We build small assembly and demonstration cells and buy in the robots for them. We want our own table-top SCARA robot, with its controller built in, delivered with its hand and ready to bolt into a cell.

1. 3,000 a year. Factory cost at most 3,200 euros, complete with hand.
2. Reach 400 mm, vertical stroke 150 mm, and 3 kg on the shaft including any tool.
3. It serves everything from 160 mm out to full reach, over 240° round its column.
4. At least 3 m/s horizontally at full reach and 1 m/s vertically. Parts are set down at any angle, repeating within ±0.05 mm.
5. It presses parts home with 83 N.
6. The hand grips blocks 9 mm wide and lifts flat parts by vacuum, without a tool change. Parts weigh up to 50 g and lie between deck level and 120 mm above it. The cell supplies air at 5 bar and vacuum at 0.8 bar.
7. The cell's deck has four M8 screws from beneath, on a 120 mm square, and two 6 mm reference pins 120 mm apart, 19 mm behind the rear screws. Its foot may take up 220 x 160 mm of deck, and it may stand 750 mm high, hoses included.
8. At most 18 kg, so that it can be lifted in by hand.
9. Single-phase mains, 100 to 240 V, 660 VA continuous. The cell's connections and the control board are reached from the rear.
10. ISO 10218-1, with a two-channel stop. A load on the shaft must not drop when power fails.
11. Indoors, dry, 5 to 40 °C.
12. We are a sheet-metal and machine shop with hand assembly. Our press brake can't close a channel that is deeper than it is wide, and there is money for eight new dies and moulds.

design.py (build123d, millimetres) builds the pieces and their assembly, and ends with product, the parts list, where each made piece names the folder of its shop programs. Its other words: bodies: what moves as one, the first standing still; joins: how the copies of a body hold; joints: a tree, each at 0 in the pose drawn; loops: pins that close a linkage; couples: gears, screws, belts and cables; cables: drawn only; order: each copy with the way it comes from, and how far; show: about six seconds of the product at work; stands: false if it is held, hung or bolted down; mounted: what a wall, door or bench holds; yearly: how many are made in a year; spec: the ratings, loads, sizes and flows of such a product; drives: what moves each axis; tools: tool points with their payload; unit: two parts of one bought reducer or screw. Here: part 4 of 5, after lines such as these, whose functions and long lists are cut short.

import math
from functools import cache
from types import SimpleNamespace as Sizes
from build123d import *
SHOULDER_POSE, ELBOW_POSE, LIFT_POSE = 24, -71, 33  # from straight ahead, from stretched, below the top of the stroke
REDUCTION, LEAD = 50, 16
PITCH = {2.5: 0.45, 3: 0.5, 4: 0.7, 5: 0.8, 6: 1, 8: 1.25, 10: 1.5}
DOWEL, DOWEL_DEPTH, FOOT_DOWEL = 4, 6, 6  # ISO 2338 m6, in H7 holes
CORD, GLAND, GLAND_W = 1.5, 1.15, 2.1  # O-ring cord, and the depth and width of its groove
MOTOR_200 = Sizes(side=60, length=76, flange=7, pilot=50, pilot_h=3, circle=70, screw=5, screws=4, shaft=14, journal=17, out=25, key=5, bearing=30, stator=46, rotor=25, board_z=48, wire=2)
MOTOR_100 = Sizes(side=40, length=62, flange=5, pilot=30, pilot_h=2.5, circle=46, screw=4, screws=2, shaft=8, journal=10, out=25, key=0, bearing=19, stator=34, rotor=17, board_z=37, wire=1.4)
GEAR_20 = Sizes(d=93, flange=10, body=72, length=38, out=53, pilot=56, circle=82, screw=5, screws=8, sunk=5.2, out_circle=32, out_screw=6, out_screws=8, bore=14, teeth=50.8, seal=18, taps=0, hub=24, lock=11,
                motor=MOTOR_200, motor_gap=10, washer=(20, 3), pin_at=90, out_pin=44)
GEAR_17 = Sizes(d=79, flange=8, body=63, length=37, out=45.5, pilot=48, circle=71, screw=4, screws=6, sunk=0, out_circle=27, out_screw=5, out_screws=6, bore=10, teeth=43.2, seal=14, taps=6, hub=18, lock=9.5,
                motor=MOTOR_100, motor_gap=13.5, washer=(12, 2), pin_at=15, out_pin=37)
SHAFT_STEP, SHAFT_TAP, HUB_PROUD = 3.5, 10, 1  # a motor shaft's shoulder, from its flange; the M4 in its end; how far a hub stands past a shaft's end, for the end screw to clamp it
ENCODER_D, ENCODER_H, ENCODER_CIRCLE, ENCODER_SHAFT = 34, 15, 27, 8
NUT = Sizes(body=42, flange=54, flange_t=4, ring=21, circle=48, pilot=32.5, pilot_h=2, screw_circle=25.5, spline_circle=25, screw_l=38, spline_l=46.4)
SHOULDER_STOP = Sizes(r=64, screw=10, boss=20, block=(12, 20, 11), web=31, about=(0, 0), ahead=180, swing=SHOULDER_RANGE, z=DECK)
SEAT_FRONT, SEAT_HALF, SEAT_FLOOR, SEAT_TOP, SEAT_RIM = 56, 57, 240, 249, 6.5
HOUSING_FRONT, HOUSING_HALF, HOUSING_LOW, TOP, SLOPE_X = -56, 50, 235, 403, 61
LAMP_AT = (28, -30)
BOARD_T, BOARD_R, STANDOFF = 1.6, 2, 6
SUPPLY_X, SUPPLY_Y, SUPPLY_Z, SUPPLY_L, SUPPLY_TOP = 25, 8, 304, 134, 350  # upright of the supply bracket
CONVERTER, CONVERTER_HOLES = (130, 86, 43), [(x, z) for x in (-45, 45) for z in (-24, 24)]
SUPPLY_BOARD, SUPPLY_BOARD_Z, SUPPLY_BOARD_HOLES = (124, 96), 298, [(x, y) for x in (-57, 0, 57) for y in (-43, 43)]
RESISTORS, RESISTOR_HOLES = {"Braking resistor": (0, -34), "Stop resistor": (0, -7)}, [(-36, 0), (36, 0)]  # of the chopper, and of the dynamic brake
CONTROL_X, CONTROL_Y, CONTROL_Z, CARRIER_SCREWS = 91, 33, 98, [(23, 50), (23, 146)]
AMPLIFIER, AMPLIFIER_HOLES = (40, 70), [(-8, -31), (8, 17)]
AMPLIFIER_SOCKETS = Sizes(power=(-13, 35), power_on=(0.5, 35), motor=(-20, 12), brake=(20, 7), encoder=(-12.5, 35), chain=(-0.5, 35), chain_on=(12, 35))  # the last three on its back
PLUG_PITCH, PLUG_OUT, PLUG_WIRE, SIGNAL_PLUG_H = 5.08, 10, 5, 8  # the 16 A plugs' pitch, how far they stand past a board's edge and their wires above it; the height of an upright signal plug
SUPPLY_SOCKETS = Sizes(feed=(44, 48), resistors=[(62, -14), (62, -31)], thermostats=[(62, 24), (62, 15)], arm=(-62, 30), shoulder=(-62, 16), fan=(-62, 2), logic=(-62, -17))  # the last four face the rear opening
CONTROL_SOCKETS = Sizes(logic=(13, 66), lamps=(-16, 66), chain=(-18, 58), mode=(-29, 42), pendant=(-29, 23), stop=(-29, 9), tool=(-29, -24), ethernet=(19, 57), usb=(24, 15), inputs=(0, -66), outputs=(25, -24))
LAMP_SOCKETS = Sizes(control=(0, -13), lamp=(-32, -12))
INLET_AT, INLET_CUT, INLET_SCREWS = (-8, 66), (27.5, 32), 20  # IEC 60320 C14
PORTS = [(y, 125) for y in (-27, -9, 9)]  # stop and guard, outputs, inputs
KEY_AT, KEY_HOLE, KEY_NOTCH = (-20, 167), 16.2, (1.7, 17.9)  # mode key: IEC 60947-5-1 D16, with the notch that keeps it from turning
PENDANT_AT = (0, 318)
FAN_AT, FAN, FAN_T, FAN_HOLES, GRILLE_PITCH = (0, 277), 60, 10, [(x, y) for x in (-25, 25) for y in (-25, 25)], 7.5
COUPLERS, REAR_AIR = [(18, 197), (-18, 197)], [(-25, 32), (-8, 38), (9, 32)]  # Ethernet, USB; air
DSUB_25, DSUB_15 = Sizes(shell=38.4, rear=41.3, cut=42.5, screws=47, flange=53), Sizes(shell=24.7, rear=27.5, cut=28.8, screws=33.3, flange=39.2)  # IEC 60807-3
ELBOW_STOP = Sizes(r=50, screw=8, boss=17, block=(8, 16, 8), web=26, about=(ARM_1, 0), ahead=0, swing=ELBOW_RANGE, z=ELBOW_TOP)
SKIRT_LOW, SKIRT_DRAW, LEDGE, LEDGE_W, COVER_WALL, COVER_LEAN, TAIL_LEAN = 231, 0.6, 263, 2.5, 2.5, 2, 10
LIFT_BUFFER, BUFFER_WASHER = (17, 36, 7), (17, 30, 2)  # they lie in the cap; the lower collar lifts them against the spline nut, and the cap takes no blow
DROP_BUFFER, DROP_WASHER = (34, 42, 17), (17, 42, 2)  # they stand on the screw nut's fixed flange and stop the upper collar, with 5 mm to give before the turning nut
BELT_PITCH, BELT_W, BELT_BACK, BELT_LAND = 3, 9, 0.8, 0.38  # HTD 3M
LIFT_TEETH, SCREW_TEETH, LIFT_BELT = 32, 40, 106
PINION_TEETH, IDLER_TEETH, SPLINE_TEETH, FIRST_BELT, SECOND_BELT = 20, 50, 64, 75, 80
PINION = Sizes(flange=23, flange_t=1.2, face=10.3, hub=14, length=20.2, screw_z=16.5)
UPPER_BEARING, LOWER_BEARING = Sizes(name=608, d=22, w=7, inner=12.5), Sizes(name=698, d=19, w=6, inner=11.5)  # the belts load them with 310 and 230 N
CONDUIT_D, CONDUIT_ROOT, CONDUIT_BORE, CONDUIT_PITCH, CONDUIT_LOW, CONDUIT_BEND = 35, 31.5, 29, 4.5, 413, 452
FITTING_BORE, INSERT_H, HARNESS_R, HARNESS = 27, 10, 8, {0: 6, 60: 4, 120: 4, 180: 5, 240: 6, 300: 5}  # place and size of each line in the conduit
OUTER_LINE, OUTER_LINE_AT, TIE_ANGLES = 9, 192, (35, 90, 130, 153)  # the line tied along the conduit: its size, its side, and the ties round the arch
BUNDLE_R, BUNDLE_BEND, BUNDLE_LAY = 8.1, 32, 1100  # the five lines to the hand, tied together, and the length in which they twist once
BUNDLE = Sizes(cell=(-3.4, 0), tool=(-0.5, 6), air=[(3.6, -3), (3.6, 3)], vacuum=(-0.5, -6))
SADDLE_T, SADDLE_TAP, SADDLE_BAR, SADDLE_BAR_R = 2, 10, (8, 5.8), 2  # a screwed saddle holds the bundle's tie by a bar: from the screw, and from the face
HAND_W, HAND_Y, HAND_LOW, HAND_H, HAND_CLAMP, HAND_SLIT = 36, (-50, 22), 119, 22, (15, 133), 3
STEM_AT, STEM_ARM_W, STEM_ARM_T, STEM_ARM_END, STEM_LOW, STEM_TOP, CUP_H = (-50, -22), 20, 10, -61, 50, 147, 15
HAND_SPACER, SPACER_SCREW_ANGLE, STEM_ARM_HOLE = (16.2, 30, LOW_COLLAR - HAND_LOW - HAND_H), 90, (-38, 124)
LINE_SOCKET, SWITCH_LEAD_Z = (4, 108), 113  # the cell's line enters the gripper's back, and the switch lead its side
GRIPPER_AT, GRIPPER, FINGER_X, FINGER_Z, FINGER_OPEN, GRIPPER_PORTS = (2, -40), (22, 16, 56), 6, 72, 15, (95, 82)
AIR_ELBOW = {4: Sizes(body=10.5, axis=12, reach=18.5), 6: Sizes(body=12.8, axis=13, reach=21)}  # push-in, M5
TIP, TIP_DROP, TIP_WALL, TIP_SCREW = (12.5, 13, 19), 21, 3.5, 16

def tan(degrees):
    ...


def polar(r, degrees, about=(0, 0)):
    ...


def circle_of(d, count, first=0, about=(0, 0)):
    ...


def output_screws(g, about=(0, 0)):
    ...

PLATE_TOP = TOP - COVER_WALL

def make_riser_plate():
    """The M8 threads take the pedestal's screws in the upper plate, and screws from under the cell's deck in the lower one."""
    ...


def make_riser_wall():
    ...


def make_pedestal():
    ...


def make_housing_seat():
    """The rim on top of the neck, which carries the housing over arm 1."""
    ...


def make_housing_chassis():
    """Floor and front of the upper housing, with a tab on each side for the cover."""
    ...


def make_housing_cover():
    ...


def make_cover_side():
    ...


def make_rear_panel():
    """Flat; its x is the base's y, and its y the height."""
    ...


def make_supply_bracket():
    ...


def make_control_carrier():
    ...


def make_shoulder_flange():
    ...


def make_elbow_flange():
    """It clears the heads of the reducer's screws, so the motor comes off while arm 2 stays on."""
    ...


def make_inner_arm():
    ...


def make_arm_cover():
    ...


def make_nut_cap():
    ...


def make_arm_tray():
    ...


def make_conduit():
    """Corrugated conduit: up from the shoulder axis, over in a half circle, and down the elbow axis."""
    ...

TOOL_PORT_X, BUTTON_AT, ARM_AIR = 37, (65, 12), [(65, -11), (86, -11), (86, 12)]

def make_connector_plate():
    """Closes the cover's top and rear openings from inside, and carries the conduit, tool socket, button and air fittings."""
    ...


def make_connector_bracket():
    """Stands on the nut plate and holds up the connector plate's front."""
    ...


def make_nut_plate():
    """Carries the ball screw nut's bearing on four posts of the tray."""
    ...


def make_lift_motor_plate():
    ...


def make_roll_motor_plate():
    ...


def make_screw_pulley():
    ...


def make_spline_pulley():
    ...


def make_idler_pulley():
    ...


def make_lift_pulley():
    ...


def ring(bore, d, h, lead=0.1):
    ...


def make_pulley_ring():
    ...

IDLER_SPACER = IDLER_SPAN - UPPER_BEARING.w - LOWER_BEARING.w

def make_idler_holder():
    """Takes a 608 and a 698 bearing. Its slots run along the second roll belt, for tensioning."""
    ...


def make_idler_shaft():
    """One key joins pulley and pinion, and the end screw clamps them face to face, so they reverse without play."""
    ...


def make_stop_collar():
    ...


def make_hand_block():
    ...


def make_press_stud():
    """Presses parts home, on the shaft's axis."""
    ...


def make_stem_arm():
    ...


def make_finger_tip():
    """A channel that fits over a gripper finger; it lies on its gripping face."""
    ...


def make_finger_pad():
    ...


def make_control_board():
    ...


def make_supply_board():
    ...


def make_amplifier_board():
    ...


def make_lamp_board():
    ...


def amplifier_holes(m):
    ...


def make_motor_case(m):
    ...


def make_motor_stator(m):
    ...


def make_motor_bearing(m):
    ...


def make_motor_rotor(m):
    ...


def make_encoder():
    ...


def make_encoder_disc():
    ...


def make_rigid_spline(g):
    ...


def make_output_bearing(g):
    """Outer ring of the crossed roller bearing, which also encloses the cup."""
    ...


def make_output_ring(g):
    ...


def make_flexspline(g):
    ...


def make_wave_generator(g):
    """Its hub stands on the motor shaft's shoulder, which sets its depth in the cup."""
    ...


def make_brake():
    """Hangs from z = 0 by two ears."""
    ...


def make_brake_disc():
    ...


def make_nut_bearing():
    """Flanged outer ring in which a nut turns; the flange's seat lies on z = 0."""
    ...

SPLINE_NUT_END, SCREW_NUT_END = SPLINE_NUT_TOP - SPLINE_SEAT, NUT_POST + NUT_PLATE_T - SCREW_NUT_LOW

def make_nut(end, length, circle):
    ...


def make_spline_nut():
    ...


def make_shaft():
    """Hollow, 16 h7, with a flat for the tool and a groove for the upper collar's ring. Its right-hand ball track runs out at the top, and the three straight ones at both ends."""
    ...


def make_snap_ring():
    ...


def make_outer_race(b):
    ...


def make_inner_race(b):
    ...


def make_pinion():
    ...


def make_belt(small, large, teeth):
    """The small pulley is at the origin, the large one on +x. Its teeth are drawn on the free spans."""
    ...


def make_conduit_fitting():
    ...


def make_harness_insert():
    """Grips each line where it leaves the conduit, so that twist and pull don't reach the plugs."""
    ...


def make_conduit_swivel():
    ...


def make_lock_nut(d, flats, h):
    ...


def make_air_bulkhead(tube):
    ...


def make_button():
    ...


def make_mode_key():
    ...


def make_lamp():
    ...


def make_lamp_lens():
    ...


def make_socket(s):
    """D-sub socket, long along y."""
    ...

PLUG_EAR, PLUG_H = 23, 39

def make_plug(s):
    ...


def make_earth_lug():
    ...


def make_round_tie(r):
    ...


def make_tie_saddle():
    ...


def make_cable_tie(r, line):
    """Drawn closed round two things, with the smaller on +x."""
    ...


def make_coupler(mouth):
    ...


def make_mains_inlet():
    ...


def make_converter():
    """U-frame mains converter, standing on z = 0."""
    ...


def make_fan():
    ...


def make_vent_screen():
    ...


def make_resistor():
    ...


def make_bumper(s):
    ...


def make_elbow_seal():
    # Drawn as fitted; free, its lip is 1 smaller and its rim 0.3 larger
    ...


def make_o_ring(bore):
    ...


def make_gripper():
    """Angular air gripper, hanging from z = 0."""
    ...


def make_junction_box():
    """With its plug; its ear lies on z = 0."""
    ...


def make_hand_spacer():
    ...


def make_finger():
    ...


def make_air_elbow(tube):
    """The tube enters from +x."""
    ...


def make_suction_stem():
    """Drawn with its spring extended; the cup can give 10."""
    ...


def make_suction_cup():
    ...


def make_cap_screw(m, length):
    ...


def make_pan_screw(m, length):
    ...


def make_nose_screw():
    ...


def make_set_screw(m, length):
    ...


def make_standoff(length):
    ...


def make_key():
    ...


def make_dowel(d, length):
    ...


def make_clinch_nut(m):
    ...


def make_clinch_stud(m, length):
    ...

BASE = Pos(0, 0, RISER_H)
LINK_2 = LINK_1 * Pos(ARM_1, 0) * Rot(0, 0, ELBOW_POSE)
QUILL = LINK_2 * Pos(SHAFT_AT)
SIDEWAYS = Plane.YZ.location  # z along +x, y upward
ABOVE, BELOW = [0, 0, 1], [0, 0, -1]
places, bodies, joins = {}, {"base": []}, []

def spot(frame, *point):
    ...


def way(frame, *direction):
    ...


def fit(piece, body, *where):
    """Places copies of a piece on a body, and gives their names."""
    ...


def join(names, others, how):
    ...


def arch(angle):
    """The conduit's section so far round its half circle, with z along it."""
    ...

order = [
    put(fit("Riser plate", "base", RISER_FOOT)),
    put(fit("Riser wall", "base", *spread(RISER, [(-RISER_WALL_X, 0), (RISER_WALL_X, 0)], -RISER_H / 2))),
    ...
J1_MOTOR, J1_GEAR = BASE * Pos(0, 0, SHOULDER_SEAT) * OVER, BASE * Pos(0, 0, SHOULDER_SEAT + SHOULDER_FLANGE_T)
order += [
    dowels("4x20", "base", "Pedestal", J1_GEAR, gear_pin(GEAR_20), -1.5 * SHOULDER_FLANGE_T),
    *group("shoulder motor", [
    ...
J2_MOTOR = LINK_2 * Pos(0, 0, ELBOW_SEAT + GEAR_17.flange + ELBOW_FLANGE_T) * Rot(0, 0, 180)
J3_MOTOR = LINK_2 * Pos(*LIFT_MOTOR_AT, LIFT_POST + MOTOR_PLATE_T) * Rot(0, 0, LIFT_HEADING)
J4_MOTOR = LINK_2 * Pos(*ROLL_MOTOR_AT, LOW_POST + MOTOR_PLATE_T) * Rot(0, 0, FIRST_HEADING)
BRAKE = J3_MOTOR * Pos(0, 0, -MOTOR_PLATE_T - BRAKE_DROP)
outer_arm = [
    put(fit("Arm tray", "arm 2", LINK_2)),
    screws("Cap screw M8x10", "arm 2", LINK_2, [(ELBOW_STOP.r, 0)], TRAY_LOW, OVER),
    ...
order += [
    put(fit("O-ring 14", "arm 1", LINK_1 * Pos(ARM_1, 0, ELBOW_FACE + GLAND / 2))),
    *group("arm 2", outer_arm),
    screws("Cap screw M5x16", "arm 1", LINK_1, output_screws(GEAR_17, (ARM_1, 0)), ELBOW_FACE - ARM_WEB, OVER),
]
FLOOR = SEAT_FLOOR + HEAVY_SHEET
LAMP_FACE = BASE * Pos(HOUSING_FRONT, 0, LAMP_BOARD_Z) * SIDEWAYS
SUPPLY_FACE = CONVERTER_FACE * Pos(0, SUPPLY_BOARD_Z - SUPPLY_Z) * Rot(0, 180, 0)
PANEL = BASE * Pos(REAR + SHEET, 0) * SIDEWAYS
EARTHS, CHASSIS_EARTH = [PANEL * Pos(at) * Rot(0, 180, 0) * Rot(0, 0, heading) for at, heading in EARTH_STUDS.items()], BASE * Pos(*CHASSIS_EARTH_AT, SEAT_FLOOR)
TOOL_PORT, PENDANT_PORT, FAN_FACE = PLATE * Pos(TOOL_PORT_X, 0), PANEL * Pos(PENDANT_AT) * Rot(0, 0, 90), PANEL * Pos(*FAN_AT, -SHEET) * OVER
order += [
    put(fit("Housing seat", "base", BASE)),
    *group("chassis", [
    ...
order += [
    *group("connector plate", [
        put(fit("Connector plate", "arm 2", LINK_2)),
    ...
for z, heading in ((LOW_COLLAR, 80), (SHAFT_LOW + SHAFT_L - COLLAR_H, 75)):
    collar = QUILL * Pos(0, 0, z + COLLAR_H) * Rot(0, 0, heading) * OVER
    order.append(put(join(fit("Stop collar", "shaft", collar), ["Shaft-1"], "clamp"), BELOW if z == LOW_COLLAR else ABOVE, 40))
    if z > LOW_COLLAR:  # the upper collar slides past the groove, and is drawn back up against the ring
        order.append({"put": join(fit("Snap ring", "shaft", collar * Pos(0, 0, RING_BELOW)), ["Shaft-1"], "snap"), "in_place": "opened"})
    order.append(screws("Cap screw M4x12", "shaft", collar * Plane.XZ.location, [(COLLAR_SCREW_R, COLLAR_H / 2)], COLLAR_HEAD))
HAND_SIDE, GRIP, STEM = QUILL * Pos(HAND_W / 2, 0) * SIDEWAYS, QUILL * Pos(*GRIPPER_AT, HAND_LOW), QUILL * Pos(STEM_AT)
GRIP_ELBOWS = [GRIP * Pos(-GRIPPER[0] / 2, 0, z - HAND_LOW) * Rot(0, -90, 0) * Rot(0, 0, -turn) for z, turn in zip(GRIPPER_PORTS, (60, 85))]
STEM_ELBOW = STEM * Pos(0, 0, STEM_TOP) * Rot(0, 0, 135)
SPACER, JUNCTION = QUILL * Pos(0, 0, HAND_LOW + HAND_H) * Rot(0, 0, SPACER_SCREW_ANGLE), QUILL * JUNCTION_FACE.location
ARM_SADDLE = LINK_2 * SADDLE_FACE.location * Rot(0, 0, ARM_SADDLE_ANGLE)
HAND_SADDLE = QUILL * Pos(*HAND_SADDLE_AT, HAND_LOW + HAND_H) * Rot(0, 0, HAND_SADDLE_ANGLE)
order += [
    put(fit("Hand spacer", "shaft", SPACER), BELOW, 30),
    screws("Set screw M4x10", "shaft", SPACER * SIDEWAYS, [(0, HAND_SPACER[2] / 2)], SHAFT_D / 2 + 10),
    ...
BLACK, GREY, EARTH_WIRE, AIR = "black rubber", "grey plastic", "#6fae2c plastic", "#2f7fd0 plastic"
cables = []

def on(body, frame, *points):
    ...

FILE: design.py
def rounded(path, radius):
    """Runs straight from point to point, and round each corner in a bend of that radius where there is room."""
    runs = [b[1] - a[1] for a, b in zip(path, path[1:])]
    backs = [0] + [0 if p[2] else radius * tan(a.get_angle(b) / 2) for p, a, b in zip(path[1:], runs, runs[1:])] + [0]
    room = [min(1, (run.length - 0.4) / (a + b + 1e-6)) for run, a, b in zip(runs, backs, backs[1:])]
    through = []
    for k, (body, p, heading) in enumerate(path):
        if backs[k] > 0.1:
            back = backs[k] * min(room[k - 1:k + 1])
            through += [(body, p + run.normalized() * back * side, run) for run, side in ((runs[k - 1], -1), (runs[k], 1))]
        else:
            through.append((body, p, heading or runs[min(k, len(runs) - 1)]))
    return through


def cable(d, finish, *legs, bend=4):
    through = rounded([p for leg in legs for p in leg], bend * d)
    cables.append({"d": d, "finish": finish, "through": [[body, [round(v, 2) for v in p], [round(v, 4) for v in run.normalized()]] for body, p, run in through]})


def in_base(*points):
    return on("base", BASE, *points)


def in_arm(*points):
    return on("arm 2", LINK_2, *points)


def over_arch(r, side, angles=range(0, 181, 30)):
    return [("conduit", (arch(a) * Pos(polar(r, side))).position, Vector(way(arch(a), 0, 0, 1))) for a in angles]


def through_conduit(side, rise, fall):
    """One of six places round the conduit's bore, from a corner in the housing to a corner in arm 2."""
    in_arch = side - 180 - SHOULDER_POSE
    start, end = polar(HARNESS_R, side), polar(HARNESS_R, 180 - in_arch - ELBOW_POSE)
    return in_base((*start, rise), (*start, TOP + 2)) + over_arch(HARNESS_R, in_arch) + in_arm((*end, TOP + 2), (*end, fall))


def control(socket, y):
    """Out of a socket of the control board, as far as y."""
    x, z = CONTROL_X + socket[0], CONTROL_Z + socket[1]
    face = CONTROL_Y - 8 - BOARD_T
    return in_base((x, face, z), (x, face - SIGNAL_PLUG_H, z), (x, y, z))


def edge(body, face, size, socket, out, plug, high, pole):
    """Out of a socket at a board's edge: straight through its plug, and so far on to a corner."""
    x, y = socket
    u, v = (0, 1) if y == size[1] / 2 else (math.copysign(1, x), 0)
    return on(body, face, *[(x + u * s + v * pole * PLUG_PITCH, y + v * s + abs(u) * pole * PLUG_PITCH, high) for s in (-3, plug, plug + out)])


def supply(socket, out, pole=0):
    plug, high = (2, 4) if socket in (SUPPLY.fan, SUPPLY.logic, *SUPPLY.thermostats) else (PLUG_OUT, PLUG_WIRE)
    return edge("base", SUPPLY_FACE * Pos(0, 0, 8 + BOARD_T), SUPPLY_BOARD, socket, out, plug, high, pole)


def from_panel(at, deep, x):
    """Out of the back of something in the rear panel, as far as x."""
    return on("base", PANEL, (*at, -deep)) + in_base((x, *at))


SERVOS = {"shoulder": ("base", J1_MOTOR, MOTOR_200), "elbow": ("arm 2", J2_MOTOR, MOTOR_100), "lift": ("arm 2", J3_MOTOR, MOTOR_100), "roll": ("arm 2", J4_MOTOR, MOTOR_100)}


def amp(joint, socket, out, pole=0, high=PLUG_WIRE):
    body, frame, m = SERVOS[joint]
    plug, high = (2, -BOARD_T - 2.3) if socket in (AMP.encoder, AMP.chain, AMP.chain_on) else (2, 2.5) if socket == AMP.brake else (PLUG_OUT, high)
    return edge(body, frame * Pos(m.side / 2 + STANDOFF + BOARD_T, 0, m.board_z) * SIDEWAYS, AMPLIFIER, socket, out, plug, high, pole)


AMP, SUPPLY, CONTROL = AMPLIFIER_SOCKETS, SUPPLY_SOCKETS, CONTROL_SOCKETS
TRUNK_X, TRUNK_Z, MAINS_Y, LAMP_TOP = 101.5, 361, -13.2, LAMP_FACE * Pos(0, 0, 8 + BOARD_T)

# Every lead and tube between the rear panel or its control board and the rest hangs in a bow, long enough to draw the panel 100 mm out, with the board clear of the hatch.
# Mains, on insulated receptacles, and earth: one wire to a lug, and one lug to a stud
for finish, pin, bow, x, z in (("#6b3a1e plastic", -7, (75, -14, 112), 110, -14), ("#1d4fa8 plastic", 7, (58, -4, 82), 114, 0)):
    cable(2.5, finish, from_panel((INLET_AT[0] + pin, INLET_AT[1] + 3), 26, bow[0]), in_base(bow, *[(u, MAINS_Y, v) for u, v in ((x, 231), (x, SUPPLY_Z + z), (SUPPLY_X + 63, SUPPLY_Z + z))]))
cable(2.5, EARTH_WIRE, from_panel((INLET_AT[0], INLET_AT[1] + 7), 26, 102), on("base", EARTHS[0], (10, 0, 41), (10, 0, 5.5)))
cable(2.5, EARTH_WIRE, on("base", EARTHS[1], (10, 0, 5.5), (10, 0, 52)), in_base((90, -11, 129), *[(u, MAINS_Y, v) for u, v in ((107, 192), (118, 230), (118, SUPPLY_Z + 14), (SUPPLY_X + 63, SUPPLY_Z + 14))]))
cable(2.5, EARTH_WIRE, on("base", EARTHS[2], (10, 0, 5.5), (10, 0, 29)), in_base((70, -15, 104), (106, MAINS_Y, 228), (106, MAINS_Y, SEAT_FLOOR + 18)), on("base", CHASSIS_EARTH, (10, 0, 18), (10, 0, 6)))

# 48 V. In arm 2 it runs as two single wires; the roll amplifier's plug takes two in each ferrule, so the second sockets of roll and lift stay empty.
cable(5, BLACK, in_base(*[(SUPPLY_X - 58, y, z) for y, z in ((-14, SUPPLY_Z), (-41, SUPPLY_Z), (-41, 372))]), supply(SUPPLY.feed, 16)[::-1])
cable(5, BLACK, supply(SUPPLY.shoulder, 15), in_base((119, 4, 199), (119, 2, 182), (111, 4, 155), (78, 15, 78)), amp("shoulder", AMP.power, 50)[::-1])
cable(5, BLACK, supply(SUPPLY.arm, 41), in_base((102, 43, 352), (13, 20, 361)), through_conduit(300, 372, 384), amp("elbow", AMP.power, 6)[::-1])
for finish, pole, over in (("red plastic", -0.5, (102, -18, 377)), ("black plastic", 0.5, (105, -10, 379))):
    cable(2.4, finish, amp("elbow", AMP.power_on, 41, pole), in_arm(*[(x, y + pole * PLUG_PITCH, z) for x, y, z in ((-14, -12, 358), (64, -27, 356))]), amp("roll", AMP.power, 8, pole)[::-1])
    cable(2.4, finish, amp("roll", AMP.power, 3, pole, PLUG_WIRE + 2.5), in_arm(over), amp("lift", AMP.power, 18, pole)[::-1])

# Each resistor has two wires to its coded plug, and a lead from its thermostat
for (x, y), socket, thermostat, corner, bow in zip(RESISTORS.values(), SUPPLY.resistors, SUPPLY.thermostats, ((-52, 4, 273), (-52, 12, 262)), ((-45, 0, 298), (-44, 3, 282))):
    for pole in (-0.5, 0.5):
        cable(1.6, "white plastic", supply(socket, 5.6, pole), in_base((corner[0], corner[1] - pole * PLUG_PITCH, corner[2] + pole * PLUG_PITCH), *[(u, y - pole * PLUG_PITCH, FLOOR + 10) for u in (-35, x - 30)]))
    cable(2, GREY, supply(thermostat, 7), in_base(bow, *[(u, y - 8, FLOOR + 10) for u in (-41, x - 30)]))

# 24 V, stop loops and the signal chain
cable(5, GREY, control(CONTROL.logic, 2), in_base((94, -4, 134), (48, -3, 131), (105, 12, 198), (106, 17, 240)), supply(SUPPLY.logic, 15)[::-1])
for finish, step in (("red plastic", 1), ("black plastic", -1)):
    cable(1.4, finish, on("base", FAN_FACE, (28.5, -17 - step, FAN_T), (28.5, -17 - step, FAN_T + 3)),
          in_base(*[(x + step, y + step, z + step) for x, y, z in ((113, 29, 292), (112, 44, 245), (92, 47, 244), (94, 29, 285))]), supply(SUPPLY.fan, 5, step / PLUG_PITCH)[::-1])
cable(4, GREY, control(CONTROL.chain, 1), in_base((66, 12, 39)), amp("shoulder", AMP.chain, 37)[::-1])
cable(4, GREY, amp("shoulder", AMP.chain_on, 55), in_base((58, -21, 84), (68, -18, 149), (102, 16, 187), (87, 13, 349)), through_conduit(60, 379, 385), in_arm((-7, -3, 364)), amp("elbow", AMP.chain_on, 5)[::-1])
cable(4, GREY, amp("elbow", AMP.chain, 8), in_arm((-7, 5, 351), (31, 15, 370)), amp("lift", AMP.chain_on, 16)[::-1])
cable(4, GREY, amp("lift", AMP.chain, 35), in_arm((93, -5, 375)), amp("roll", AMP.chain, 4)[::-1])

# Motor and encoder leads, brake and its release button
for joint, (body, frame, m) in SERVOS.items():
    for finish, pole in (("red plastic", -1), ("white plastic", 0), ("black plastic", 1)):
        turn, z = 4.6 * m.wire, m.board_z + AMP.motor[1] + pole * PLUG_PITCH
        cable(m.wire, finish, amp(joint, AMP.motor, turn, pole), on(body, frame, (10, -m.side / 2 - turn - 2, z), (10, -m.side / 2, z)))
    cable(1.6, GREY, amp(joint, AMP.encoder, m.length - m.board_z - 17), on(body, frame, (18, 0, m.length + 20), (18, 0, m.length + 12)))
cable(2, "yellow plastic", amp("lift", AMP.brake, 7, -0.25), on("arm 2", J3_MOTOR, (23, 26, 4)), on("arm 2", BRAKE, (15, 20, -9), (11.5, 15.7, -9)))
cable(2, GREY, in_arm((*BUTTON_AT, PLATE_TOP - 16), (*BUTTON_AT, 377.7)), on("arm 2", J3_MOTOR, (12, 13, 79), (19, 21, 66)), amp("lift", AMP.brake, 10, 0.25)[::-1])

# Tool socket, lamps and rear ports. The dome lamp's lead is long enough to be plugged with the housing's cover held clear above it.
cable(5, GREY, control(CONTROL.tool, -10), in_base((66, -13, 101), (TRUNK_X, -9, 223), (TRUNK_X, -9, TRUNK_Z), (38, -46, 378)), through_conduit(180, 351, 350), in_arm((TOOL_PORT_X, 0, 382), (TOOL_PORT_X, 0, PLATE_TOP - 8)))
cable(3, GREY, control(CONTROL.lamps, 5), in_base((89, 6, 159), (100, 8, 162), (114, 5, 222), (105, -4, 324), (83, -8, 364), (15, -15, 367), (-14, -8, 365)),
      on("base", LAMP_TOP, (*LAMP_SOCKETS.control, 2), (*LAMP_SOCKETS.control, 0)))
cable(2.5, GREY, on("base", LAMP_TOP, (*LAMP_SOCKETS.lamp, 0), (*LAMP_SOCKETS.lamp, 17)),
      in_base((24, -42, 383), (30, -41, 396), (-22, -21, 400), (-21, -18, 363), (10, -25, 350), (25, -29, 356), (*LAMP_AT, 375), (*LAMP_AT, TOP - 26)))
cable(3, GREY, control(CONTROL.stop, 8), from_panel(PORTS[0], 8, 100)[::-1])
cable(3, GREY, control(CONTROL.outputs, 9), in_base((95, -2, 88)), from_panel(PORTS[1], 8, 120)[::-1])
cable(3, GREY, control(CONTROL.inputs, 6), in_base((95, 5, 52)), from_panel(PORTS[2], 8, 114)[::-1])
cable(3, GREY, control(CONTROL.mode, -14), from_panel(KEY_AT, 26, 104)[::-1])
cable(3, GREY, control(CONTROL.ethernet, 1), from_panel(COUPLERS[0], 16, 107)[::-1])
cable(3, GREY, control(CONTROL.usb, 7), from_panel(COUPLERS[1], 16, 107)[::-1])
cable(4, GREY, control(CONTROL.pendant, 11), in_base((64, 3, 120), (96, -11, 116), (117, -6, 235), (122, -13, 266), (115, -25, 295), (102, -10, 317)), from_panel(PENDANT_AT, 8, 116)[::-1])

# The three built-in air lines
for d, at, x, bow, y, side, fall, end in zip((6, 6, 4), REAR_AIR, (70, 114, 118), ((91, -40, 113), (42, -15, 95), (72, -8, 42)), (-18, 0, 6), (240, 0, 120), (366, 365, 375), ARM_AIR):
    detour = in_arm((28, -14, fall)) if d == 4 else []
    cable(d, AIR, from_panel(at, 12, x), in_base(bow, (TRUNK_X, y, 184), (TRUNK_X, y, TRUNK_Z)), through_conduit(side, TRUNK_Z, fall), detour, in_arm((*end, fall), (*end, PLATE_TOP - 12)))


def bundle_sections(path):
    """Body and section of a bundle at each end of each bend."""
    sections, across = [], Vector(way(LINK_2, -1, 0, 0))
    for body, p, run in rounded(path, BUNDLE_BEND):
        last = sections[-1][1] if sections else Plane(p, z_dir=run)
        if last.z_dir.get_angle(run) > 0.01:
            across = across.rotate(Axis((0, 0, 0), last.z_dir.cross(run)), last.z_dir.get_angle(run))
        across = run.cross(across).cross(run).normalized().rotate(Axis((0, 0, 0), run), 360 * (p - last.origin).length / BUNDLE_LAY)
        sections.append((body, Plane(p, across, run)))
    return sections


def in_bundle(at, above, count=None):
    """One line of the bundle, from a corner so far above its start."""
    return on("arm 2", SECTIONS[0][1].location, (*at, -above)) + [(body, plane.from_local_coords(at), plane.z_dir) for body, plane in SECTIONS[:count]]


def past_bundle(at, beyond):
    return on("shaft", SECTIONS[-1][1].location, (*at, beyond))


def tie_near(piece, frame, point, head):
    """A tie round the cable just laid, at the end of the bend next to a point."""
    body, p, run = min(cables[-1]["through"], key=lambda end: math.dist(end[1], spot(frame, *point)))
    across = Vector(run).cross(Vector(way(frame, *head))).cross(Vector(run))
    order.append({"put": fit(piece, body, Plane(p, across, run).location), "in_place": "tied"})


# Outside: the cell's line along the conduit, the tool plug's lead and three tubes run down the far side of arm 2 as one bundle.
# A saddle on the skirt and one on the hand take its pull. Between them hang 330 mm; either end of the roll, at the bottom of the stroke, takes 290.
TIED_R, OVER_SADDLE = (CONDUIT_D + OUTER_LINE) / 2 + 0.2, Pos(SADDLE_BAR[0], 0, SADDLE_BAR[1] + SADDLE_BAR_R + BUNDLE_R)
SECTIONS = bundle_sections(in_arm((116, -66, 410), (121, -67, 374), (169, -57, 312)) + on("arm 2", ARM_SADDLE * OVER_SADDLE, (0, 14, 0), (0, -11, 0)) + in_arm((222, -50, 199), (211, 4, 195))
                           + on("shaft", QUILL, (17, 75, 180), (-36, 57, 179), (-79, 23, 192)) + on("shaft", HAND_SADDLE * OVER_SADDLE, (0, -24, 0), (0, 3, 0)))
cable(OUTER_LINE, BLACK, on("base", PANEL * Pos(PORTS[2]), (0, 0, PLUG_H), (0, 0, PLUG_H + 44)), in_base((150, 66, 270), (40, 62, 340), (*polar(64, 62), 440)),
      over_arch(TIED_R, OUTER_LINE_AT, sorted((20, 62, 110, *TIE_ANGLES))), on("conduit", arch(TIE_ANGLES[-1]), (*polar(TIED_R, OUTER_LINE_AT), 46)),
      in_arm((124, -6, 472)), in_bundle(BUNDLE.cell, 42), past_bundle(BUNDLE.cell, 8), on("shaft", QUILL, (6, -96, 170), (6, -96, 108), (6, -54, 108)), bend=3.2)
tie_near("Line tie", LINK_2, (93, -12, 473), ABOVE)
cable(4, BLACK, in_arm((TOOL_PORT_X, 0, PLATE_TOP + PLUG_H), (TOOL_PORT_X, 0, 452), (58, 20, 452), (58, 24, 412), (90, 24, 420), (130, 5, 444)), in_bundle(BUNDLE.tool, 16),
      past_bundle(BUNDLE.tool, 12), on("shaft", QUILL, (-13, -60, 141), (-42, -55, 136)), on("shaft", JUNCTION, (6, 11, 13)))
tie_near("Lead tie", LINK_2, (58, 22, 425), (1, 0, 0))
tie_near("Lead tie", QUILL, (-37, -40, 137), (-1, 0, 0))
cable(2, GREY, on("shaft", JUNCTION, (0, 17, 13), (0, 25, 13)), on("shaft", QUILL, (-12, 18, 162), (-20, 19, 140), (-20, 19, SWITCH_LEAD_Z), (-20, GRIPPER_AT[1], SWITCH_LEAD_Z)),
      on("shaft", GRIP, (-GRIPPER[0] / 2, 0, SWITCH_LEAD_Z - HAND_LOW)))
for at, place, elbow, crown, corner in zip(ARM_AIR, BUNDLE.air, GRIP_ELBOWS, (446, 438), ((-21, -77, 154), (-15, -90, 150))):
    e = AIR_ELBOW[6]
    cable(6, BLACK, in_arm((*at, PLATE_TOP + 14.5), (*at, crown)), in_bundle(place, crown - 410), past_bundle(place, 12), on("shaft", QUILL, corner),
          on("shaft", elbow, (e.reach + 23, 0, e.axis), (e.reach, 0, e.axis)))
e = AIR_ELBOW[4]
cable(4, "clear", in_arm((*ARM_AIR[2], PLATE_TOP + 14.5), (*ARM_AIR[2], 455), (98, -56, 457)), in_bundle(BUNDLE.vacuum, 44, 12), in_arm((196, 34, 185), (177, 54, 129), (111, 40, 125)),
      on("shaft", STEM_ELBOW, (e.reach + 23, 0, e.axis), (e.reach, 0, e.axis)), bend=20)

for body, saddle, name in (("shaft", HAND_SADDLE, "Tie saddle-1"), ("arm 2", ARM_SADDLE, "Tie saddle-2")):
    order.append({"put": join(fit("Saddle tie", body, saddle * OVER_SADDLE * Rot(90, 0, -90)), [name], "tie"), "in_place": "tied"})
order.append({"put": [fit("Bundle tie", SECTIONS[k][0], SECTIONS[k][1].location * Rot(0, 0, head))[0] for k, head in ((0, 0), (11, 90), (14, -90), (18, -60))], "in_place": "tied"})


def copies(name, piece):
    return [place * piece for place in places[name]]


if __name__ == "__main__":
    assembly = Compound(children=[
        *copies("Riser plate", make_riser_plate()),  # Riser plate
        *copies("Riser wall", make_riser_wall()),  # Riser wall
        *copies("Pedestal", make_pedestal()),  # Pedestal
        *copies("Motor rotor 200 W", make_motor_rotor(MOTOR_200)),  # Motor rotor 200 W
        *copies("Motor case 200 W", make_motor_case(MOTOR_200)),  # Motor case 200 W
        *copies("Motor stator 200 W", make_motor_stator(MOTOR_200)),  # Motor stator 200 W
        *copies("Motor bearing 200 W", make_motor_bearing(MOTOR_200)),  # Motor bearing 200 W
        *copies("Encoder", make_encoder()),  # Encoder
        *copies("Encoder disc", make_encoder_disc()),  # Encoder disc
        *copies("O-ring 50", make_o_ring(50)),  # O-ring 50
        *copies("Shoulder flange", make_shoulder_flange()),  # Shoulder flange
        *copies("Shoulder wave generator", make_wave_generator(GEAR_20)),  # Shoulder wave generator
        *copies("O-ring 58", make_o_ring(58)),  # O-ring 58
        *copies("Shoulder rigid spline", make_rigid_spline(GEAR_20)),  # Shoulder rigid spline
        *copies("Shoulder output bearing", make_output_bearing(GEAR_20)),  # Shoulder output bearing
        *copies("Shoulder flexspline", make_flexspline(GEAR_20)),  # Shoulder flexspline
        *copies("Shoulder output ring", make_output_ring(GEAR_20)),  # Shoulder output ring
        *copies("Amplifier board", make_amplifier_board()),  # Amplifier board
        *copies("Shoulder bumper", make_bumper(SHOULDER_STOP)),  # Shoulder bumper
        *copies("Elbow bumper", make_bumper(ELBOW_STOP)),  # Elbow bumper
        *copies("O-ring 18", make_o_ring(18)),  # O-ring 18
        *copies("Inner arm", make_inner_arm()),  # Inner arm
        *copies("Elbow seal", make_elbow_seal()),  # Elbow seal
        *copies("Arm tray", make_arm_tray()),  # Arm tray
        *copies("Elbow rigid spline", make_rigid_spline(GEAR_17)),  # Elbow rigid spline
        *copies("Elbow output bearing", make_output_bearing(GEAR_17)),  # Elbow output bearing
        *copies("Elbow flexspline", make_flexspline(GEAR_17)),  # Elbow flexspline
        *copies("Elbow output ring", make_output_ring(GEAR_17)),  # Elbow output ring
        *copies("Motor rotor 100 W", make_motor_rotor(MOTOR_100)),  # Motor rotor 100 W
        *copies("Motor case 100 W", make_motor_case(MOTOR_100)),  # Motor case 100 W
        *copies("Motor stator 100 W", make_motor_stator(MOTOR_100)),  # Motor stator 100 W
        *copies("Motor bearing 100 W", make_motor_bearing(MOTOR_100)),  # Motor bearing 100 W
        *copies("O-ring 30", make_o_ring(30)),  # O-ring 30
        *copies("Elbow flange", make_elbow_flange()),  # Elbow flange
        *copies("Elbow wave generator", make_wave_generator(GEAR_17)),  # Elbow wave generator
        *copies("Spline nut bearing", make_nut_bearing()),  # Spline nut bearing
        *copies("Spline nut", make_spline_nut()),  # Spline nut
        *copies("Idler holder", make_idler_holder()),  # Idler holder
        *copies("Bearing 608 outer", make_outer_race(UPPER_BEARING)),  # Bearing 608 outer
        *copies("Bearing 608 inner", make_inner_race(UPPER_BEARING)),  # Bearing 608 inner
        *copies("Bearing 698 outer", make_outer_race(LOWER_BEARING)),  # Bearing 698 outer
        *copies("Bearing 698 inner", make_inner_race(LOWER_BEARING)),  # Bearing 698 inner
        *copies("Bearing spacer", ring(8.1, 10.5, IDLER_SPACER)),  # Bearing spacer

        *copies("Idler shaft", make_idler_shaft()),  # Idler shaft
        *copies("Key", make_key()),  # Key
        *copies("Idler pulley", make_idler_pulley()),  # Idler pulley
        *copies("Pinion", make_pinion()),  # Pinion
        *copies("Spline pulley", make_spline_pulley()),  # Spline pulley
        *copies("Roll motor plate", make_roll_motor_plate()),  # Roll motor plate
        *copies("First roll belt", make_belt(PINION_TEETH, IDLER_TEETH, FIRST_BELT)),  # First roll belt
        *copies("Second roll belt", make_belt(PINION_TEETH, SPLINE_TEETH, SECOND_BELT)),  # Second roll belt
        *copies("Lift motor plate", make_lift_motor_plate()),  # Lift motor plate
        *copies("Lift pulley", make_lift_pulley()),  # Lift pulley
        *copies("Pulley ring", make_pulley_ring()),  # Pulley ring
        *copies("Lift belt", make_belt(LIFT_TEETH, SCREW_TEETH, LIFT_BELT)),  # Lift belt
        *copies("Lift brake", make_brake()),  # Lift brake
        *copies("Brake disc", make_brake_disc()),  # Brake disc
        *copies("Nut plate", make_nut_plate()),  # Nut plate
        *copies("Screw nut bearing", make_nut_bearing()),  # Screw nut bearing
        *copies("Screw nut", make_nut(SCREW_NUT_END, NUT.screw_l, NUT.screw_circle)),  # Screw nut
        *copies("Screw pulley", make_screw_pulley()),  # Screw pulley
        *copies("Shaft", make_shaft()),  # Shaft
        *copies("Connector bracket", make_connector_bracket()),  # Connector bracket
        *copies("Nut cap", make_nut_cap()),  # Nut cap
        *copies("Lift buffer", ring(*LIFT_BUFFER)),  # Lift buffer
        *copies("Buffer washer", ring(*BUFFER_WASHER)),  # Buffer washer
        *copies("Drop buffer", ring(*DROP_BUFFER)),  # Drop buffer
        *copies("Drop washer", ring(*DROP_WASHER)),  # Drop washer
        *copies("Snap ring", make_snap_ring()),  # Snap ring
        *copies("O-ring 14", make_o_ring(14)),  # O-ring 14
        *copies("Housing seat", make_housing_seat()),  # Housing seat
        *copies("Housing chassis", make_housing_chassis()),  # Housing chassis
        *copies("Earth stud", make_clinch_stud(4, 10)),  # Earth stud
        *copies("Earth lug", make_earth_lug()),  # Earth lug
        *copies("Toothed washer", ring(4.3, 8, 0.5)),  # Toothed washer
        *copies("Nut M4", make_lock_nut(4, 7, 3.2)),  # Nut M4
        *copies("Lamp board", make_lamp_board()),  # Lamp board
        *copies("Braking resistor", make_resistor()),  # Braking resistor
        *copies("Stop resistor", make_resistor()),  # Stop resistor
        *copies("Supply bracket", make_supply_bracket()),  # Supply bracket
        *copies("Converter", make_converter()),  # Converter
        *copies("Supply board", make_supply_board()),  # Supply board
        *copies("Housing cover", make_housing_cover()),  # Housing cover
        *copies("Cover side", make_cover_side()),  # Cover side
        *copies("Screen stud", make_clinch_stud(3, 6)),  # Screen stud
        *copies("Vent screen", make_vent_screen()),  # Vent screen
        *copies("Conduit fitting", make_conduit_fitting()),  # Conduit fitting
        *copies("Conduit swivel", make_conduit_swivel()),  # Conduit swivel
        *copies("Harness insert", make_harness_insert()),  # Harness insert
        *copies("Lamp", make_lamp()),  # Lamp
        *copies("Lamp lens", make_lamp_lens()),  # Lamp lens
        *copies("Rear panel", make_rear_panel()),  # Rear panel
        *copies("Mains inlet", make_mains_inlet()),  # Mains inlet
        *copies("Mode key", make_mode_key()),  # Mode key
        *copies("Ethernet coupler", make_coupler((11.9, 10))),  # Ethernet coupler
        *copies("USB coupler", make_coupler((8.5, 7.8))),  # USB coupler
        *copies("Air bulkhead 6", make_air_bulkhead(6)),  # Air bulkhead 6
        *copies("Air bulkhead 4", make_air_bulkhead(4)),  # Air bulkhead 4
        *copies("Signal socket", make_socket(DSUB_25)),  # Signal socket
        *copies("Nut M3", make_lock_nut(3, 5.5, 2.4)),  # Nut M3
        *copies("Control carrier", make_control_carrier()),  # Control carrier
        *copies("Control board", make_control_board()),  # Control board
        *copies("Connector plate", make_connector_plate()),  # Connector plate
        *copies("Fitting washer", ring(32.3, 44, COVER_WALL)),  # Fitting washer
        *copies("Brake release button", make_button()),  # Brake release button
        *copies("Tool socket", make_socket(DSUB_15)),  # Tool socket
        *copies("Arm cover", make_arm_cover()),  # Arm cover
        *copies("Nose screw", make_nose_screw()),  # Nose screw
        *copies("Conduit", make_conduit()),  # Conduit
        *copies("Tool plug", make_plug(DSUB_15)),  # Tool plug
        *copies("Signal plug", make_plug(DSUB_25)),  # Signal plug
        *copies("Pendant socket", make_socket(DSUB_15)),  # Pendant socket
        *copies("Bypass plug", make_plug(DSUB_15)),  # Bypass plug
        *copies("Fan", make_fan()),  # Fan
        *copies("Cable tie", make_cable_tie(CONDUIT_D / 2, OUTER_LINE / 2 + 0.2)),  # Cable tie
        *copies("Saddle tie", make_cable_tie(BUNDLE_R, SADDLE_BAR_R)),  # Saddle tie
        *copies("Bundle tie", make_round_tie(BUNDLE_R)),  # Bundle tie
        *copies("Line tie", make_round_tie(OUTER_LINE / 2 - 0.3)),  # Line tie
        *copies("Lead tie", make_round_tie(2)),  # Lead tie
        *copies("Tie saddle", make_tie_saddle()),  # Tie saddle
        *copies("Hand spacer", make_hand_spacer()),  # Hand spacer
        *copies("Stop collar", make_stop_collar()),  # Stop collar
        *copies("Hand block", make_hand_block()),  # Hand block
        *copies("Press stud", make_press_stud()),  # Press stud
        *copies("Junction box", make_junction_box()),  # Junction box
        *copies("Gripper", make_gripper()),  # Gripper
        *copies("Finger", make_finger()),  # Finger
        *copies("Finger tip", make_finger_tip()),  # Finger tip
        *copies("Finger pad", make_finger_pad()),  # Finger pad
        *copies("Air elbow 6", make_air_elbow(6)),  # Air elbow 6
        *copies("Stem arm", make_stem_arm()),  # Stem arm
        *copies("Suction stem", make_suction_stem()),  # Suction stem
        *copies("Suction cup", make_suction_cup()),  # Suction cup
        *copies("Air elbow 4", make_air_elbow(4)),  # Air elbow 4
        *copies("Cap screw M3x10", make_cap_screw(3, 10)),  # Cap screw M3x10
        *copies("Cap screw M3x16", make_cap_screw(3, 16)),  # Cap screw M3x16
        *copies("Cap screw M3x25", make_cap_screw(3, 25)),  # Cap screw M3x25
        *copies("Cap screw M3x8", make_cap_screw(3, 8)),  # Cap screw M3x8
        *copies("Cap screw M4x10", make_cap_screw(4, 10)),  # Cap screw M4x10
        *copies("Cap screw M4x12", make_cap_screw(4, 12)),  # Cap screw M4x12
        *copies("Cap screw M4x16", make_cap_screw(4, 16)),  # Cap screw M4x16
        *copies("Cap screw M4x20", make_cap_screw(4, 20)),  # Cap screw M4x20
        *copies("Cap screw M4x40", make_cap_screw(4, 40)),  # Cap screw M4x40
        *copies("Cap screw M4x8", make_cap_screw(4, 8)),  # Cap screw M4x8
        *copies("Cap screw M5x16", make_cap_screw(5, 16)),  # Cap screw M5x16
        *copies("Cap screw M5x25", make_cap_screw(5, 25)),  # Cap screw M5x25
        *copies("Cap screw M6x16", make_cap_screw(6, 16)),  # Cap screw M6x16
        *copies("Cap screw M8x10", make_cap_screw(8, 10)),  # Cap screw M8x10
        *copies("Cap screw M8x20", make_cap_screw(8, 20)),  # Cap screw M8x20
        *copies("Cap screw M10x16", make_cap_screw(10, 16)),  # Cap screw M10x16
        *copies("Clinch nut M3", make_clinch_nut(3)),  # Clinch nut M3
        *copies("Clinch nut M4", make_clinch_nut(4)),  # Clinch nut M4
        *copies("Clinch standoff", ring(3, 4.2, 8)),  # Clinch standoff
        *copies("Dowel 4x12", make_dowel(DOWEL, 12)),  # Dowel 4x12
        *copies("Dowel 4x20", make_dowel(DOWEL, 20)),  # Dowel 4x20
        *copies("Dowel 6x20", make_dowel(FOOT_DOWEL, 20)),  # Dowel 6x20
        *copies("End washer 12", ring(4.3, *GEAR_17.washer)),  # End washer 12
        *copies("End washer 20", ring(4.3, *GEAR_20.washer)),  # End washer 20
        *copies("Lock nut M10", make_lock_nut(10, 14, 3)),  # Lock nut M10
        *copies("Lock nut M12", make_lock_nut(12, 15, 2.5)),  # Lock nut M12
        *copies("Lock nut M16", make_lock_nut(16, 19, 2.5)),  # Lock nut M16
        *copies("Lock nut M22", make_lock_nut(22, 26, 2.5)),  # Lock nut M22
        *copies("Lock nut M32", make_lock_nut(32, 36, 4)),  # Lock nut M32
        *copies("Pan screw M2.5x6", make_pan_screw(2.5, 6)),  # Pan screw M2.5x6
        *copies("Pan screw M3x12", make_pan_screw(3, 12)),  # Pan screw M3x12
        *copies("Pan screw M3x16", make_pan_screw(3, 16)),  # Pan screw M3x16
        *copies("Pan screw M3x20", make_pan_screw(3, 20)),  # Pan screw M3x20
        *copies("Pan screw M3x5", make_pan_screw(3, 5)),  # Pan screw M3x5
        *copies("Pan screw M3x6", make_pan_screw(3, 6)),  # Pan screw M3x6
        *copies("Pan screw M4x10", make_pan_screw(4, 10)),  # Pan screw M4x10
        *copies("Pan screw M4x12", make_pan_screw(4, 12)),  # Pan screw M4x12
        *copies("Pan screw M4x6", make_pan_screw(4, 6)),  # Pan screw M4x6
        *copies("Pan screw M4x8", make_pan_screw(4, 8)),  # Pan screw M4x8
        *copies("Set screw M3x4", make_set_screw(3, 4)),  # Set screw M3x4
        *copies("Set screw M4x10", make_set_screw(4, 10)),  # Set screw M4x10
        *copies("Standoff M3x25", make_standoff(25)),  # Standoff M3x25
        *copies("Standoff M3x6", make_standoff(6)),  # Standoff M3x6
        *copies("Washer M4", ring(4.3, 9, 0.8)),  # Washer M4
        *copies("Washer M8", ring(8.4, 16, 1.6)),  # Washer M8
    ])


def made(name, material, finish):
    return {name: {"folder": name.lower().replace(" ", "_"), "material": material, "finish": finish}}


def bought(what, material, finish, grams, *threads, **more):
    return {"bought": what, "material": material, "finish": finish, "grams": grams, **({"threads": list(threads)} if threads else {}), **more}


def thread(d, start, end, male=False, pitch=None):
    return {"male": male, "d": d, "pitch": pitch or PITCH[d], "from": list(start), "to": list(end)}


def stud(d, z0, z1, pitch=None):
    return thread(d, (0, 0, z0), (0, 0, z1), True, pitch)


def tapped(d, points, z0, z1, pitch=None):
    return [thread(d, (x, y, z0), (x, y, z1), False, pitch) for x, y in points]


def motor_pieces(m, watts, winding, grams):
    what = f"AC servo motor {watts} W, for a 48 V bus, {winding}, {m.side} mm flange, with lip seal"
    side = [thread(3, (m.side / 2, y, z), (m.side / 2 - 7.5, y, z)) for y, z in amplifier_holes(m)]
    return {f"Motor case {watts} W": bought(what, "aluminium", "black paint", grams[0], *side, *tapped(3, circle_of(ENCODER_CIRCLE, 2, 90), m.length, m.length - 7)),
            f"Motor stator {watts} W": bought(what, "electrical steel and copper", "copper", grams[1]),
            f"Motor rotor {watts} W": bought(what, "steel", "bright steel", grams[2], *tapped(4, [(0, 0)], -m.out, SHAFT_TAP - m.out)),
            f"Motor bearing {watts} W": bought(what, "bearing steel", "bright steel", grams[3])}


def reducer_pieces(joint, g, size, torque, grams):
    what = f"strain wave reducer, cup unit {size} with crossed roller bearing, {REDUCTION} to 1, {torque} N m"
    return {f"{joint} rigid spline": bought(what, "alloy steel", "bright steel", grams[0], *tapped(g.screw, circle_of(g.circle, g.taps), 0, g.flange)),
            f"{joint} output bearing": bought(what, "bearing steel", "bright steel", grams[1]),
            f"{joint} output ring": bought(what, "bearing steel", "bright steel", grams[2], *tapped(g.out_screw, output_screws(g), g.length, g.length - 11.8)),
            f"{joint} flexspline": bought(what, "alloy steel", "bright steel", grams[3]),
            f"{joint} wave generator": bought(what, "bearing steel", "bright steel", grams[4], thread(3, (g.hub / 2, 0, g.lock), (g.motor.shaft / 2, 0, g.lock)))}


def lock_nut(d, pitch, flats, h, grams):
    return {f"Lock nut M{d}": bought(f"hex lock nut M{d}x{pitch}, {flats} across flats, {h} high", "brass", "nickel", grams, *tapped(d, [(0, 0)], 0, h, pitch))}


def timing_belt(teeth):
    return bought(f"timing belt HTD 3M, 9 wide, endless, {teeth * BELT_PITCH} long, {teeth} teeth", "rubber", "black rubber", round(teeth * 0.06, 1), flexible=True)


def hinge(name, on, moves, frame, limits=None, axis=(0, 0, 1)):
    return {"name": name, "type": "hinge", "on": on, "moves": moves, "at": spot(frame, 0, 0, 0), "axis": list(axis), **({"range": limits} if limits else {})}


WHITE, ALUMINIUM, SHEET_STEEL = "#e4e4e0", "aluminium 6061-T6", "steel DC01"
SCREW_SPLINE = "ball screw spline 16 x 16, hollow, 330 long, with both nuts in flanged bearings"
ENCODER = "batteryless absolute encoder, 17 bit, multi-turn by gears, 5 V"
HOLDING_BRAKE = "spring-applied brake 0.32 N m, 24 V 6 W, 39 x 14"
SWIVEL = "swivel conduit fitting M32x1.5 for 35 mm conduit"
AIR_GRIPPER = "angular air gripper, 10 mm cylinder, double acting, 0.1 N m at 5 bar"
SIGNAL_LAMP = "dome indicator lamp 16 mm, LED, 24 V 0.5 W, orange"
FASTENERS = {"Cap screw": "ISO4762", "Pan screw": "ISO7045", "Set screw": "ISO4026", "Washer": "ISO7089", "Nut": "ISO4032", "Clinch nut": "CLINCH"}

product = {
    "name": "Table-top SCARA robot with built-in controller",
    "yearly": 3000,
    "pieces": {
        **made("Riser plate", ALUMINIUM, "aluminium"),
        **made("Riser wall", ALUMINIUM, "aluminium"),
        **made("Pedestal", "aluminium A380", WHITE + " paint"),
        **made("Housing seat", "aluminium 6063-T6", WHITE + " paint"),
        **made("Housing chassis", SHEET_STEEL, WHITE + " paint"),
        **made("Housing cover", SHEET_STEEL, WHITE + " paint"),
        **made("Cover side", SHEET_STEEL, WHITE + " paint"),
        **made("Rear panel", SHEET_STEEL, WHITE + " paint"),
        **made("Supply bracket", SHEET_STEEL, "zinc steel"),
        **made("Control carrier", SHEET_STEEL, "zinc steel"),
        **made("Shoulder flange", ALUMINIUM, "aluminium"),
        **made("Elbow flange", ALUMINIUM, "aluminium"),
        **made("Inner arm", "aluminium A380", WHITE + " paint"),
        **made("Arm tray", "aluminium A380", "aluminium"),
        **made("Arm cover", "PC-ABS V0", WHITE + " plastic"),
        **made("Nut cap", "ABS", "#16246e plastic"),
        **made("Connector plate", SHEET_STEEL, "zinc steel"),
        **made("Connector bracket", SHEET_STEEL, "zinc steel"),
        **made("Nut plate", ALUMINIUM, "aluminium"),
        **made("Lift motor plate", SHEET_STEEL, "zinc steel"),
        **made("Roll motor plate", SHEET_STEEL, "zinc steel"),
        **made("Screw pulley", ALUMINIUM, "anodised aluminium"),
        **made("Spline pulley", ALUMINIUM, "anodised aluminium"),
        **made("Idler pulley", ALUMINIUM, "anodised aluminium"),
        **made("Lift pulley", "aluminium 7075-T6", "anodised aluminium"),
        **made("Pulley ring", "aluminium 7075-T6", "aluminium"),
        **made("Idler holder", ALUMINIUM, "aluminium"),
        **made("Idler shaft", "steel C45", "steel"),
        **made("Stop collar", "stainless steel 303", "stainless steel"),
        **made("Hand block", ALUMINIUM, "aluminium"),
        **made("Press stud", "stainless steel 303", "stainless steel"),
        **made("Stem arm", ALUMINIUM, "aluminium"),
        **made("Finger tip", "ABS", "#1f4fb4 plastic"),
        **made("Control board", "FR4", "green"),
        **made("Supply board", "FR4", "green"),
        **made("Amplifier board", "FR4", "green"),
        **made("Lamp board", "FR4", "green"),
        **motor_pieces(MOTOR_200, 200, "0.64 N m at 5.5 A, 10 V per 1000 rpm, 3000 rpm rated and 4000 at most", (270, 400, 230, 15)),
        **motor_pieces(MOTOR_100, 100, "0.32 N m at 4 A, 6.8 V per 1000 rpm, 3000 rpm rated and 6000 at most", (130, 180, 80, 5)),
        **reducer_pieces("Shoulder", GEAR_20, 20, 25, (340, 300, 200, 35, 105)),
        **reducer_pieces("Elbow", GEAR_17, 17, 16, (200, 250, 140, 25, 65)),
        "Encoder": bought(ENCODER, "PBT", "black plastic", 30),
        "Encoder disc": bought(ENCODER, "steel", "bright steel", 5),
        "Lift brake": bought(HOLDING_BRAKE, "steel", "zinc steel", 95),
        "Brake disc": bought(HOLDING_BRAKE, "steel with friction linings", "black steel", 14),
        "Shaft": bought(SCREW_SPLINE, "bearing steel", "bright steel", 255),
        "Screw nut": bought(SCREW_SPLINE, "bearing steel", "bright steel", 110, *tapped(3, circle_of(NUT.screw_circle, 4), SCREW_NUT_END, SCREW_NUT_END - 8)),
        "Spline nut": bought(SCREW_SPLINE, "bearing steel", "bright steel", 130, *tapped(3, circle_of(NUT.spline_circle, 4), SPLINE_NUT_END, SPLINE_NUT_END - 8)),
        "Screw nut bearing": bought(SCREW_SPLINE, "bearing steel", "bright steel", 70),
        "Spline nut bearing": bought(SCREW_SPLINE, "bearing steel", "bright steel", 70),
        "Pinion": bought("timing pulley HTD 3M, 20 teeth, 9 mm belt, bore 8 with keyway and set screw thread", "aluminium 6061", "aluminium", 10, thread(3, (7, 0, PINION.screw_z), (4, 0, PINION.screw_z))),
        "Lift belt": timing_belt(LIFT_BELT),
        "First roll belt": timing_belt(FIRST_BELT),
        "Second roll belt": timing_belt(SECOND_BELT),
        **{f"Bearing {b.name} {race}": {"bought": f"BEARING {b.name}"} for b in (UPPER_BEARING, LOWER_BEARING) for race in ("outer", "inner")},
        "Bearing spacer": bought("spacer sleeve 8.1 x 10.5 x 5", "steel", "steel", 1.4),
        "Key": bought("parallel key DIN6885 A 2 x 2 x 20, steel C45", "steel C45", "steel", 0.6),
        **{name: {"bought": "ISO2338" + name[5:]} for name in places if name.startswith("Dowel")},
        "End washer 12": bought("hardened washer 4.3 x 12 x 2", "steel", "zinc steel", 1.5),
        "End washer 20": bought("hardened washer 4.3 x 20 x 3", "steel", "zinc steel", 7),
        **{f"O-ring {bore}": {"bought": f"ORING {bore}x{CORD}", "material": "rubber NBR"} for bore in (14, 18, 30, 50, 58)},
        "Elbow seal": bought("shaft seal 63 x 74 x 6, NBR", "rubber NBR", "black rubber", 12),
        "Shoulder bumper": bought("urethane buffer block 12 x 20 x 11, 60 Shore D", "urethane rubber", "black rubber", 3.1),
        "Elbow bumper": bought("urethane buffer block 8 x 16 x 8, 60 Shore D", "urethane rubber", "black rubber", 1.2),
        "Lift buffer": bought("urethane buffer ring 17 x 36 x 7, 80 Shore A", "urethane rubber", "black rubber", 6.5),
        "Buffer washer": bought("steel washer 17 x 30 x 2", "steel", "zinc steel", 7.5),
        "Drop buffer": bought("urethane buffer sleeve 34 x 42 x 17, 90 Shore A", "urethane rubber", "black rubber", 9.7),
        "Drop washer": bought("hardened washer 17 x 42 x 2", "spring steel", "zinc steel", 18),
        "Snap ring": bought("round wire snap ring DIN 7993 A16, on a shaft 16, wire 1.6", "spring steel", "black steel", 0.7, flexible=True),
        "Finger pad": bought("self-adhesive grip pad 9 x 10 x 1, NBR, 50 Shore A", "rubber NBR", "#1f4fb4 plastic", 0.1),
        "Conduit": bought("corrugated conduit 35 mm, polyamide, 432 long", "PA6", "black plastic", 55),
        "Conduit fitting": bought(SWIVEL, "PA6", "black plastic", 12, stud(32, 0, -12, 1.5)),
        "Conduit swivel": bought(SWIVEL, "PA6", "black plastic", 14),
        "Harness insert": bought("slit six-hole strain relief insert for an M32 fitting", "rubber NBR", "black rubber", 5.5),
        "Fitting washer": bought("polyamide washer M32, 2.5 thick", "PA6", "black plastic", 2),
        **lock_nut(32, 1.5, 36, 4, 12), **lock_nut(22, 1, 26, 2.5, 4.5), **lock_nut(16, 1, 19, 2.5, 2.4), **lock_nut(12, 1, 15, 2.5, 1.8), **lock_nut(10, 1, 14, 3, 2.3),
        **{f"Air bulkhead {tube}": bought(f"push-in bulkhead union M12x1, {tube} mm tube, 10 bar", "brass", "nickel", 16, stud(12, 0, -10, 1)) for tube in (4, 6)},
        "Brake release button": bought("panel push button M12, momentary, raised, 24 V 2 A", "PA6", "light grey plastic", 6, stud(12, 0, -11, 1)),
        "Lamp": bought(SIGNAL_LAMP, "brass", "chrome", 22, stud(16, 0, -14, 1)),
        "Lamp lens": bought(SIGNAL_LAMP, "PC", "#f0480f plastic", 3),
        "Signal socket": bought("D-sub socket, 25 pins, 24 V 3 A", "steel and PBT", "nickel", 12),
        "Tool socket": bought("D-sub socket, 15 pins, 24 V 3 A", "steel and PBT", "nickel", 8),
        "Tool plug": bought("D-sub plug, 15 pins, in a metal hood", "zinc", "chrome", 35),
        "Signal plug": bought("D-sub plug, 25 pins, in a metal hood", "zinc", "chrome", 45),
        "Pendant socket": bought("D-sub socket, 15 pins, 24 V 3 A", "steel and PBT", "nickel", 8),
        "Bypass plug": bought("D-sub plug, 15 pins, in a closed hood, with two links in place of the pendant's stop button, and none for its enabling switch", "zinc", "chrome", 35),
        "Fan": bought("axial fan 60 x 60 x 10, 24 V 2.4 W, 35 m3/h, ball bearings", "PBT", "black plastic", 28),
        "Earth stud": {"bought": "STUD M4x10"},
        "Screen stud": {"bought": "STUD M3x6"},
        "Vent screen": bought("wire mesh screen 92 x 92 in a frame, stainless, 0.7 mm openings, holes on 82.5", "stainless steel", "black steel", 24),
        "Mode key": bought("key switch 16 mm, two positions, key comes out in both, three changeover contacts, 24 V 1 A", "PA6 and brass", "black plastic", 22, stud(16, -1.2, -12, 1)),
        "Earth lug": bought("ring terminal M4 for one earth wire of 1.5 mm2", "brass", "tin", 1),
        "Toothed washer": bought("toothed lock washer M4", "spring steel", "zinc steel", 0.1),
        "Nose screw": {"bought": "ISO10642 M3x8"},
        "Cable tie": bought("black nylon tie, 3.6 wide, closed round conduit and line", "PA6", "black plastic", 0.7, flexible=True),
        "Saddle tie": bought("black nylon tie, 3.6 wide, closed round bundle and saddle", "PA6", "black plastic", 0.4, flexible=True),
        **{f"{what} tie": bought(f"black nylon tie, 3.6 wide, closed round the {what.lower()}", "PA6", "black plastic", grams, flexible=True) for what, grams in (("Bundle", 0.3), ("Line", 0.2), ("Lead", 0.1))},
        "Tie saddle": bought("nylon screw mount for a tie, M4", "PA6", "black plastic", 0.4),
        "Hand spacer": bought("set ring 16.2 x 30 x 8 with an M4 hole, aluminium, black", "aluminium", "black paint", 11,
                              thread(4, *[(d / 2, 0, HAND_SPACER[2] / 2) for d in HAND_SPACER[1::-1]])),
        "Junction box": bought("sensor junction box with one four-pole plug and a fixing ear, 24 V 2 A", "PA6", "light grey plastic", 5),
        "Ethernet coupler": bought("RJ45 panel coupler M22, Cat 5e", "PA6", "black plastic", 12, stud(22, 0, -16, 1)),
        "USB coupler": bought("USB-B panel coupler M22", "PA6", "black plastic", 12, stud(22, 0, -16, 1)),
        "Mains inlet": bought("IEC appliance inlet C14, 250 V 10 A, with fuse, screwed", "PA6", "black plastic", 18),
        "Converter": bought("U-frame power supply 100-240 V to 48 V, 600 W with forced air, 12.5 A, 18.7 A for 3 s, 130 x 86 x 43", "aluminium", "aluminium", 580, *tapped(3, CONVERTER_HOLES, 0, 6)),
        **{name: bought(f"metal-cased resistor {ohms} ohm, 40 W, 800 W for 1 s, with a thermostat that opens at 130 C", "aluminium", "aluminium", 55) for name, ohms in zip(RESISTORS, (6.8, 1.2))},
        "Gripper": bought(AIR_GRIPPER, "aluminium", "aluminium", 45, *tapped(3, circle_of(12, 2), 0, -8),
                          *[thread(5, (-GRIPPER[0] / 2, 0, z - HAND_LOW), (5.5 - GRIPPER[0] / 2, 0, z - HAND_LOW)) for z in GRIPPER_PORTS]),
        "Finger": bought(AIR_GRIPPER, "steel", "steel", 5, thread(2.5, (-2.5, 0, -TIP_SCREW), (2.5, 0, -TIP_SCREW))),
        **{f"Air elbow {tube}": bought(f"push-in elbow M5, {tube} mm tube, 10 bar", "brass and PBT", "light grey plastic", grams, stud(5, 0, -4)) for tube, grams in ((4, 5), (6, 6.5))},
        "Suction stem": bought("sprung suction cup stem M10x1, 10 mm of travel, ports M5", "brass", "nickel", 38, stud(10, 83, 135, 1), *tapped(5, [(0, 0)], STEM_LOW, STEM_LOW + 6), *tapped(5, [(0, 0)], STEM_TOP, STEM_TOP - 6)),
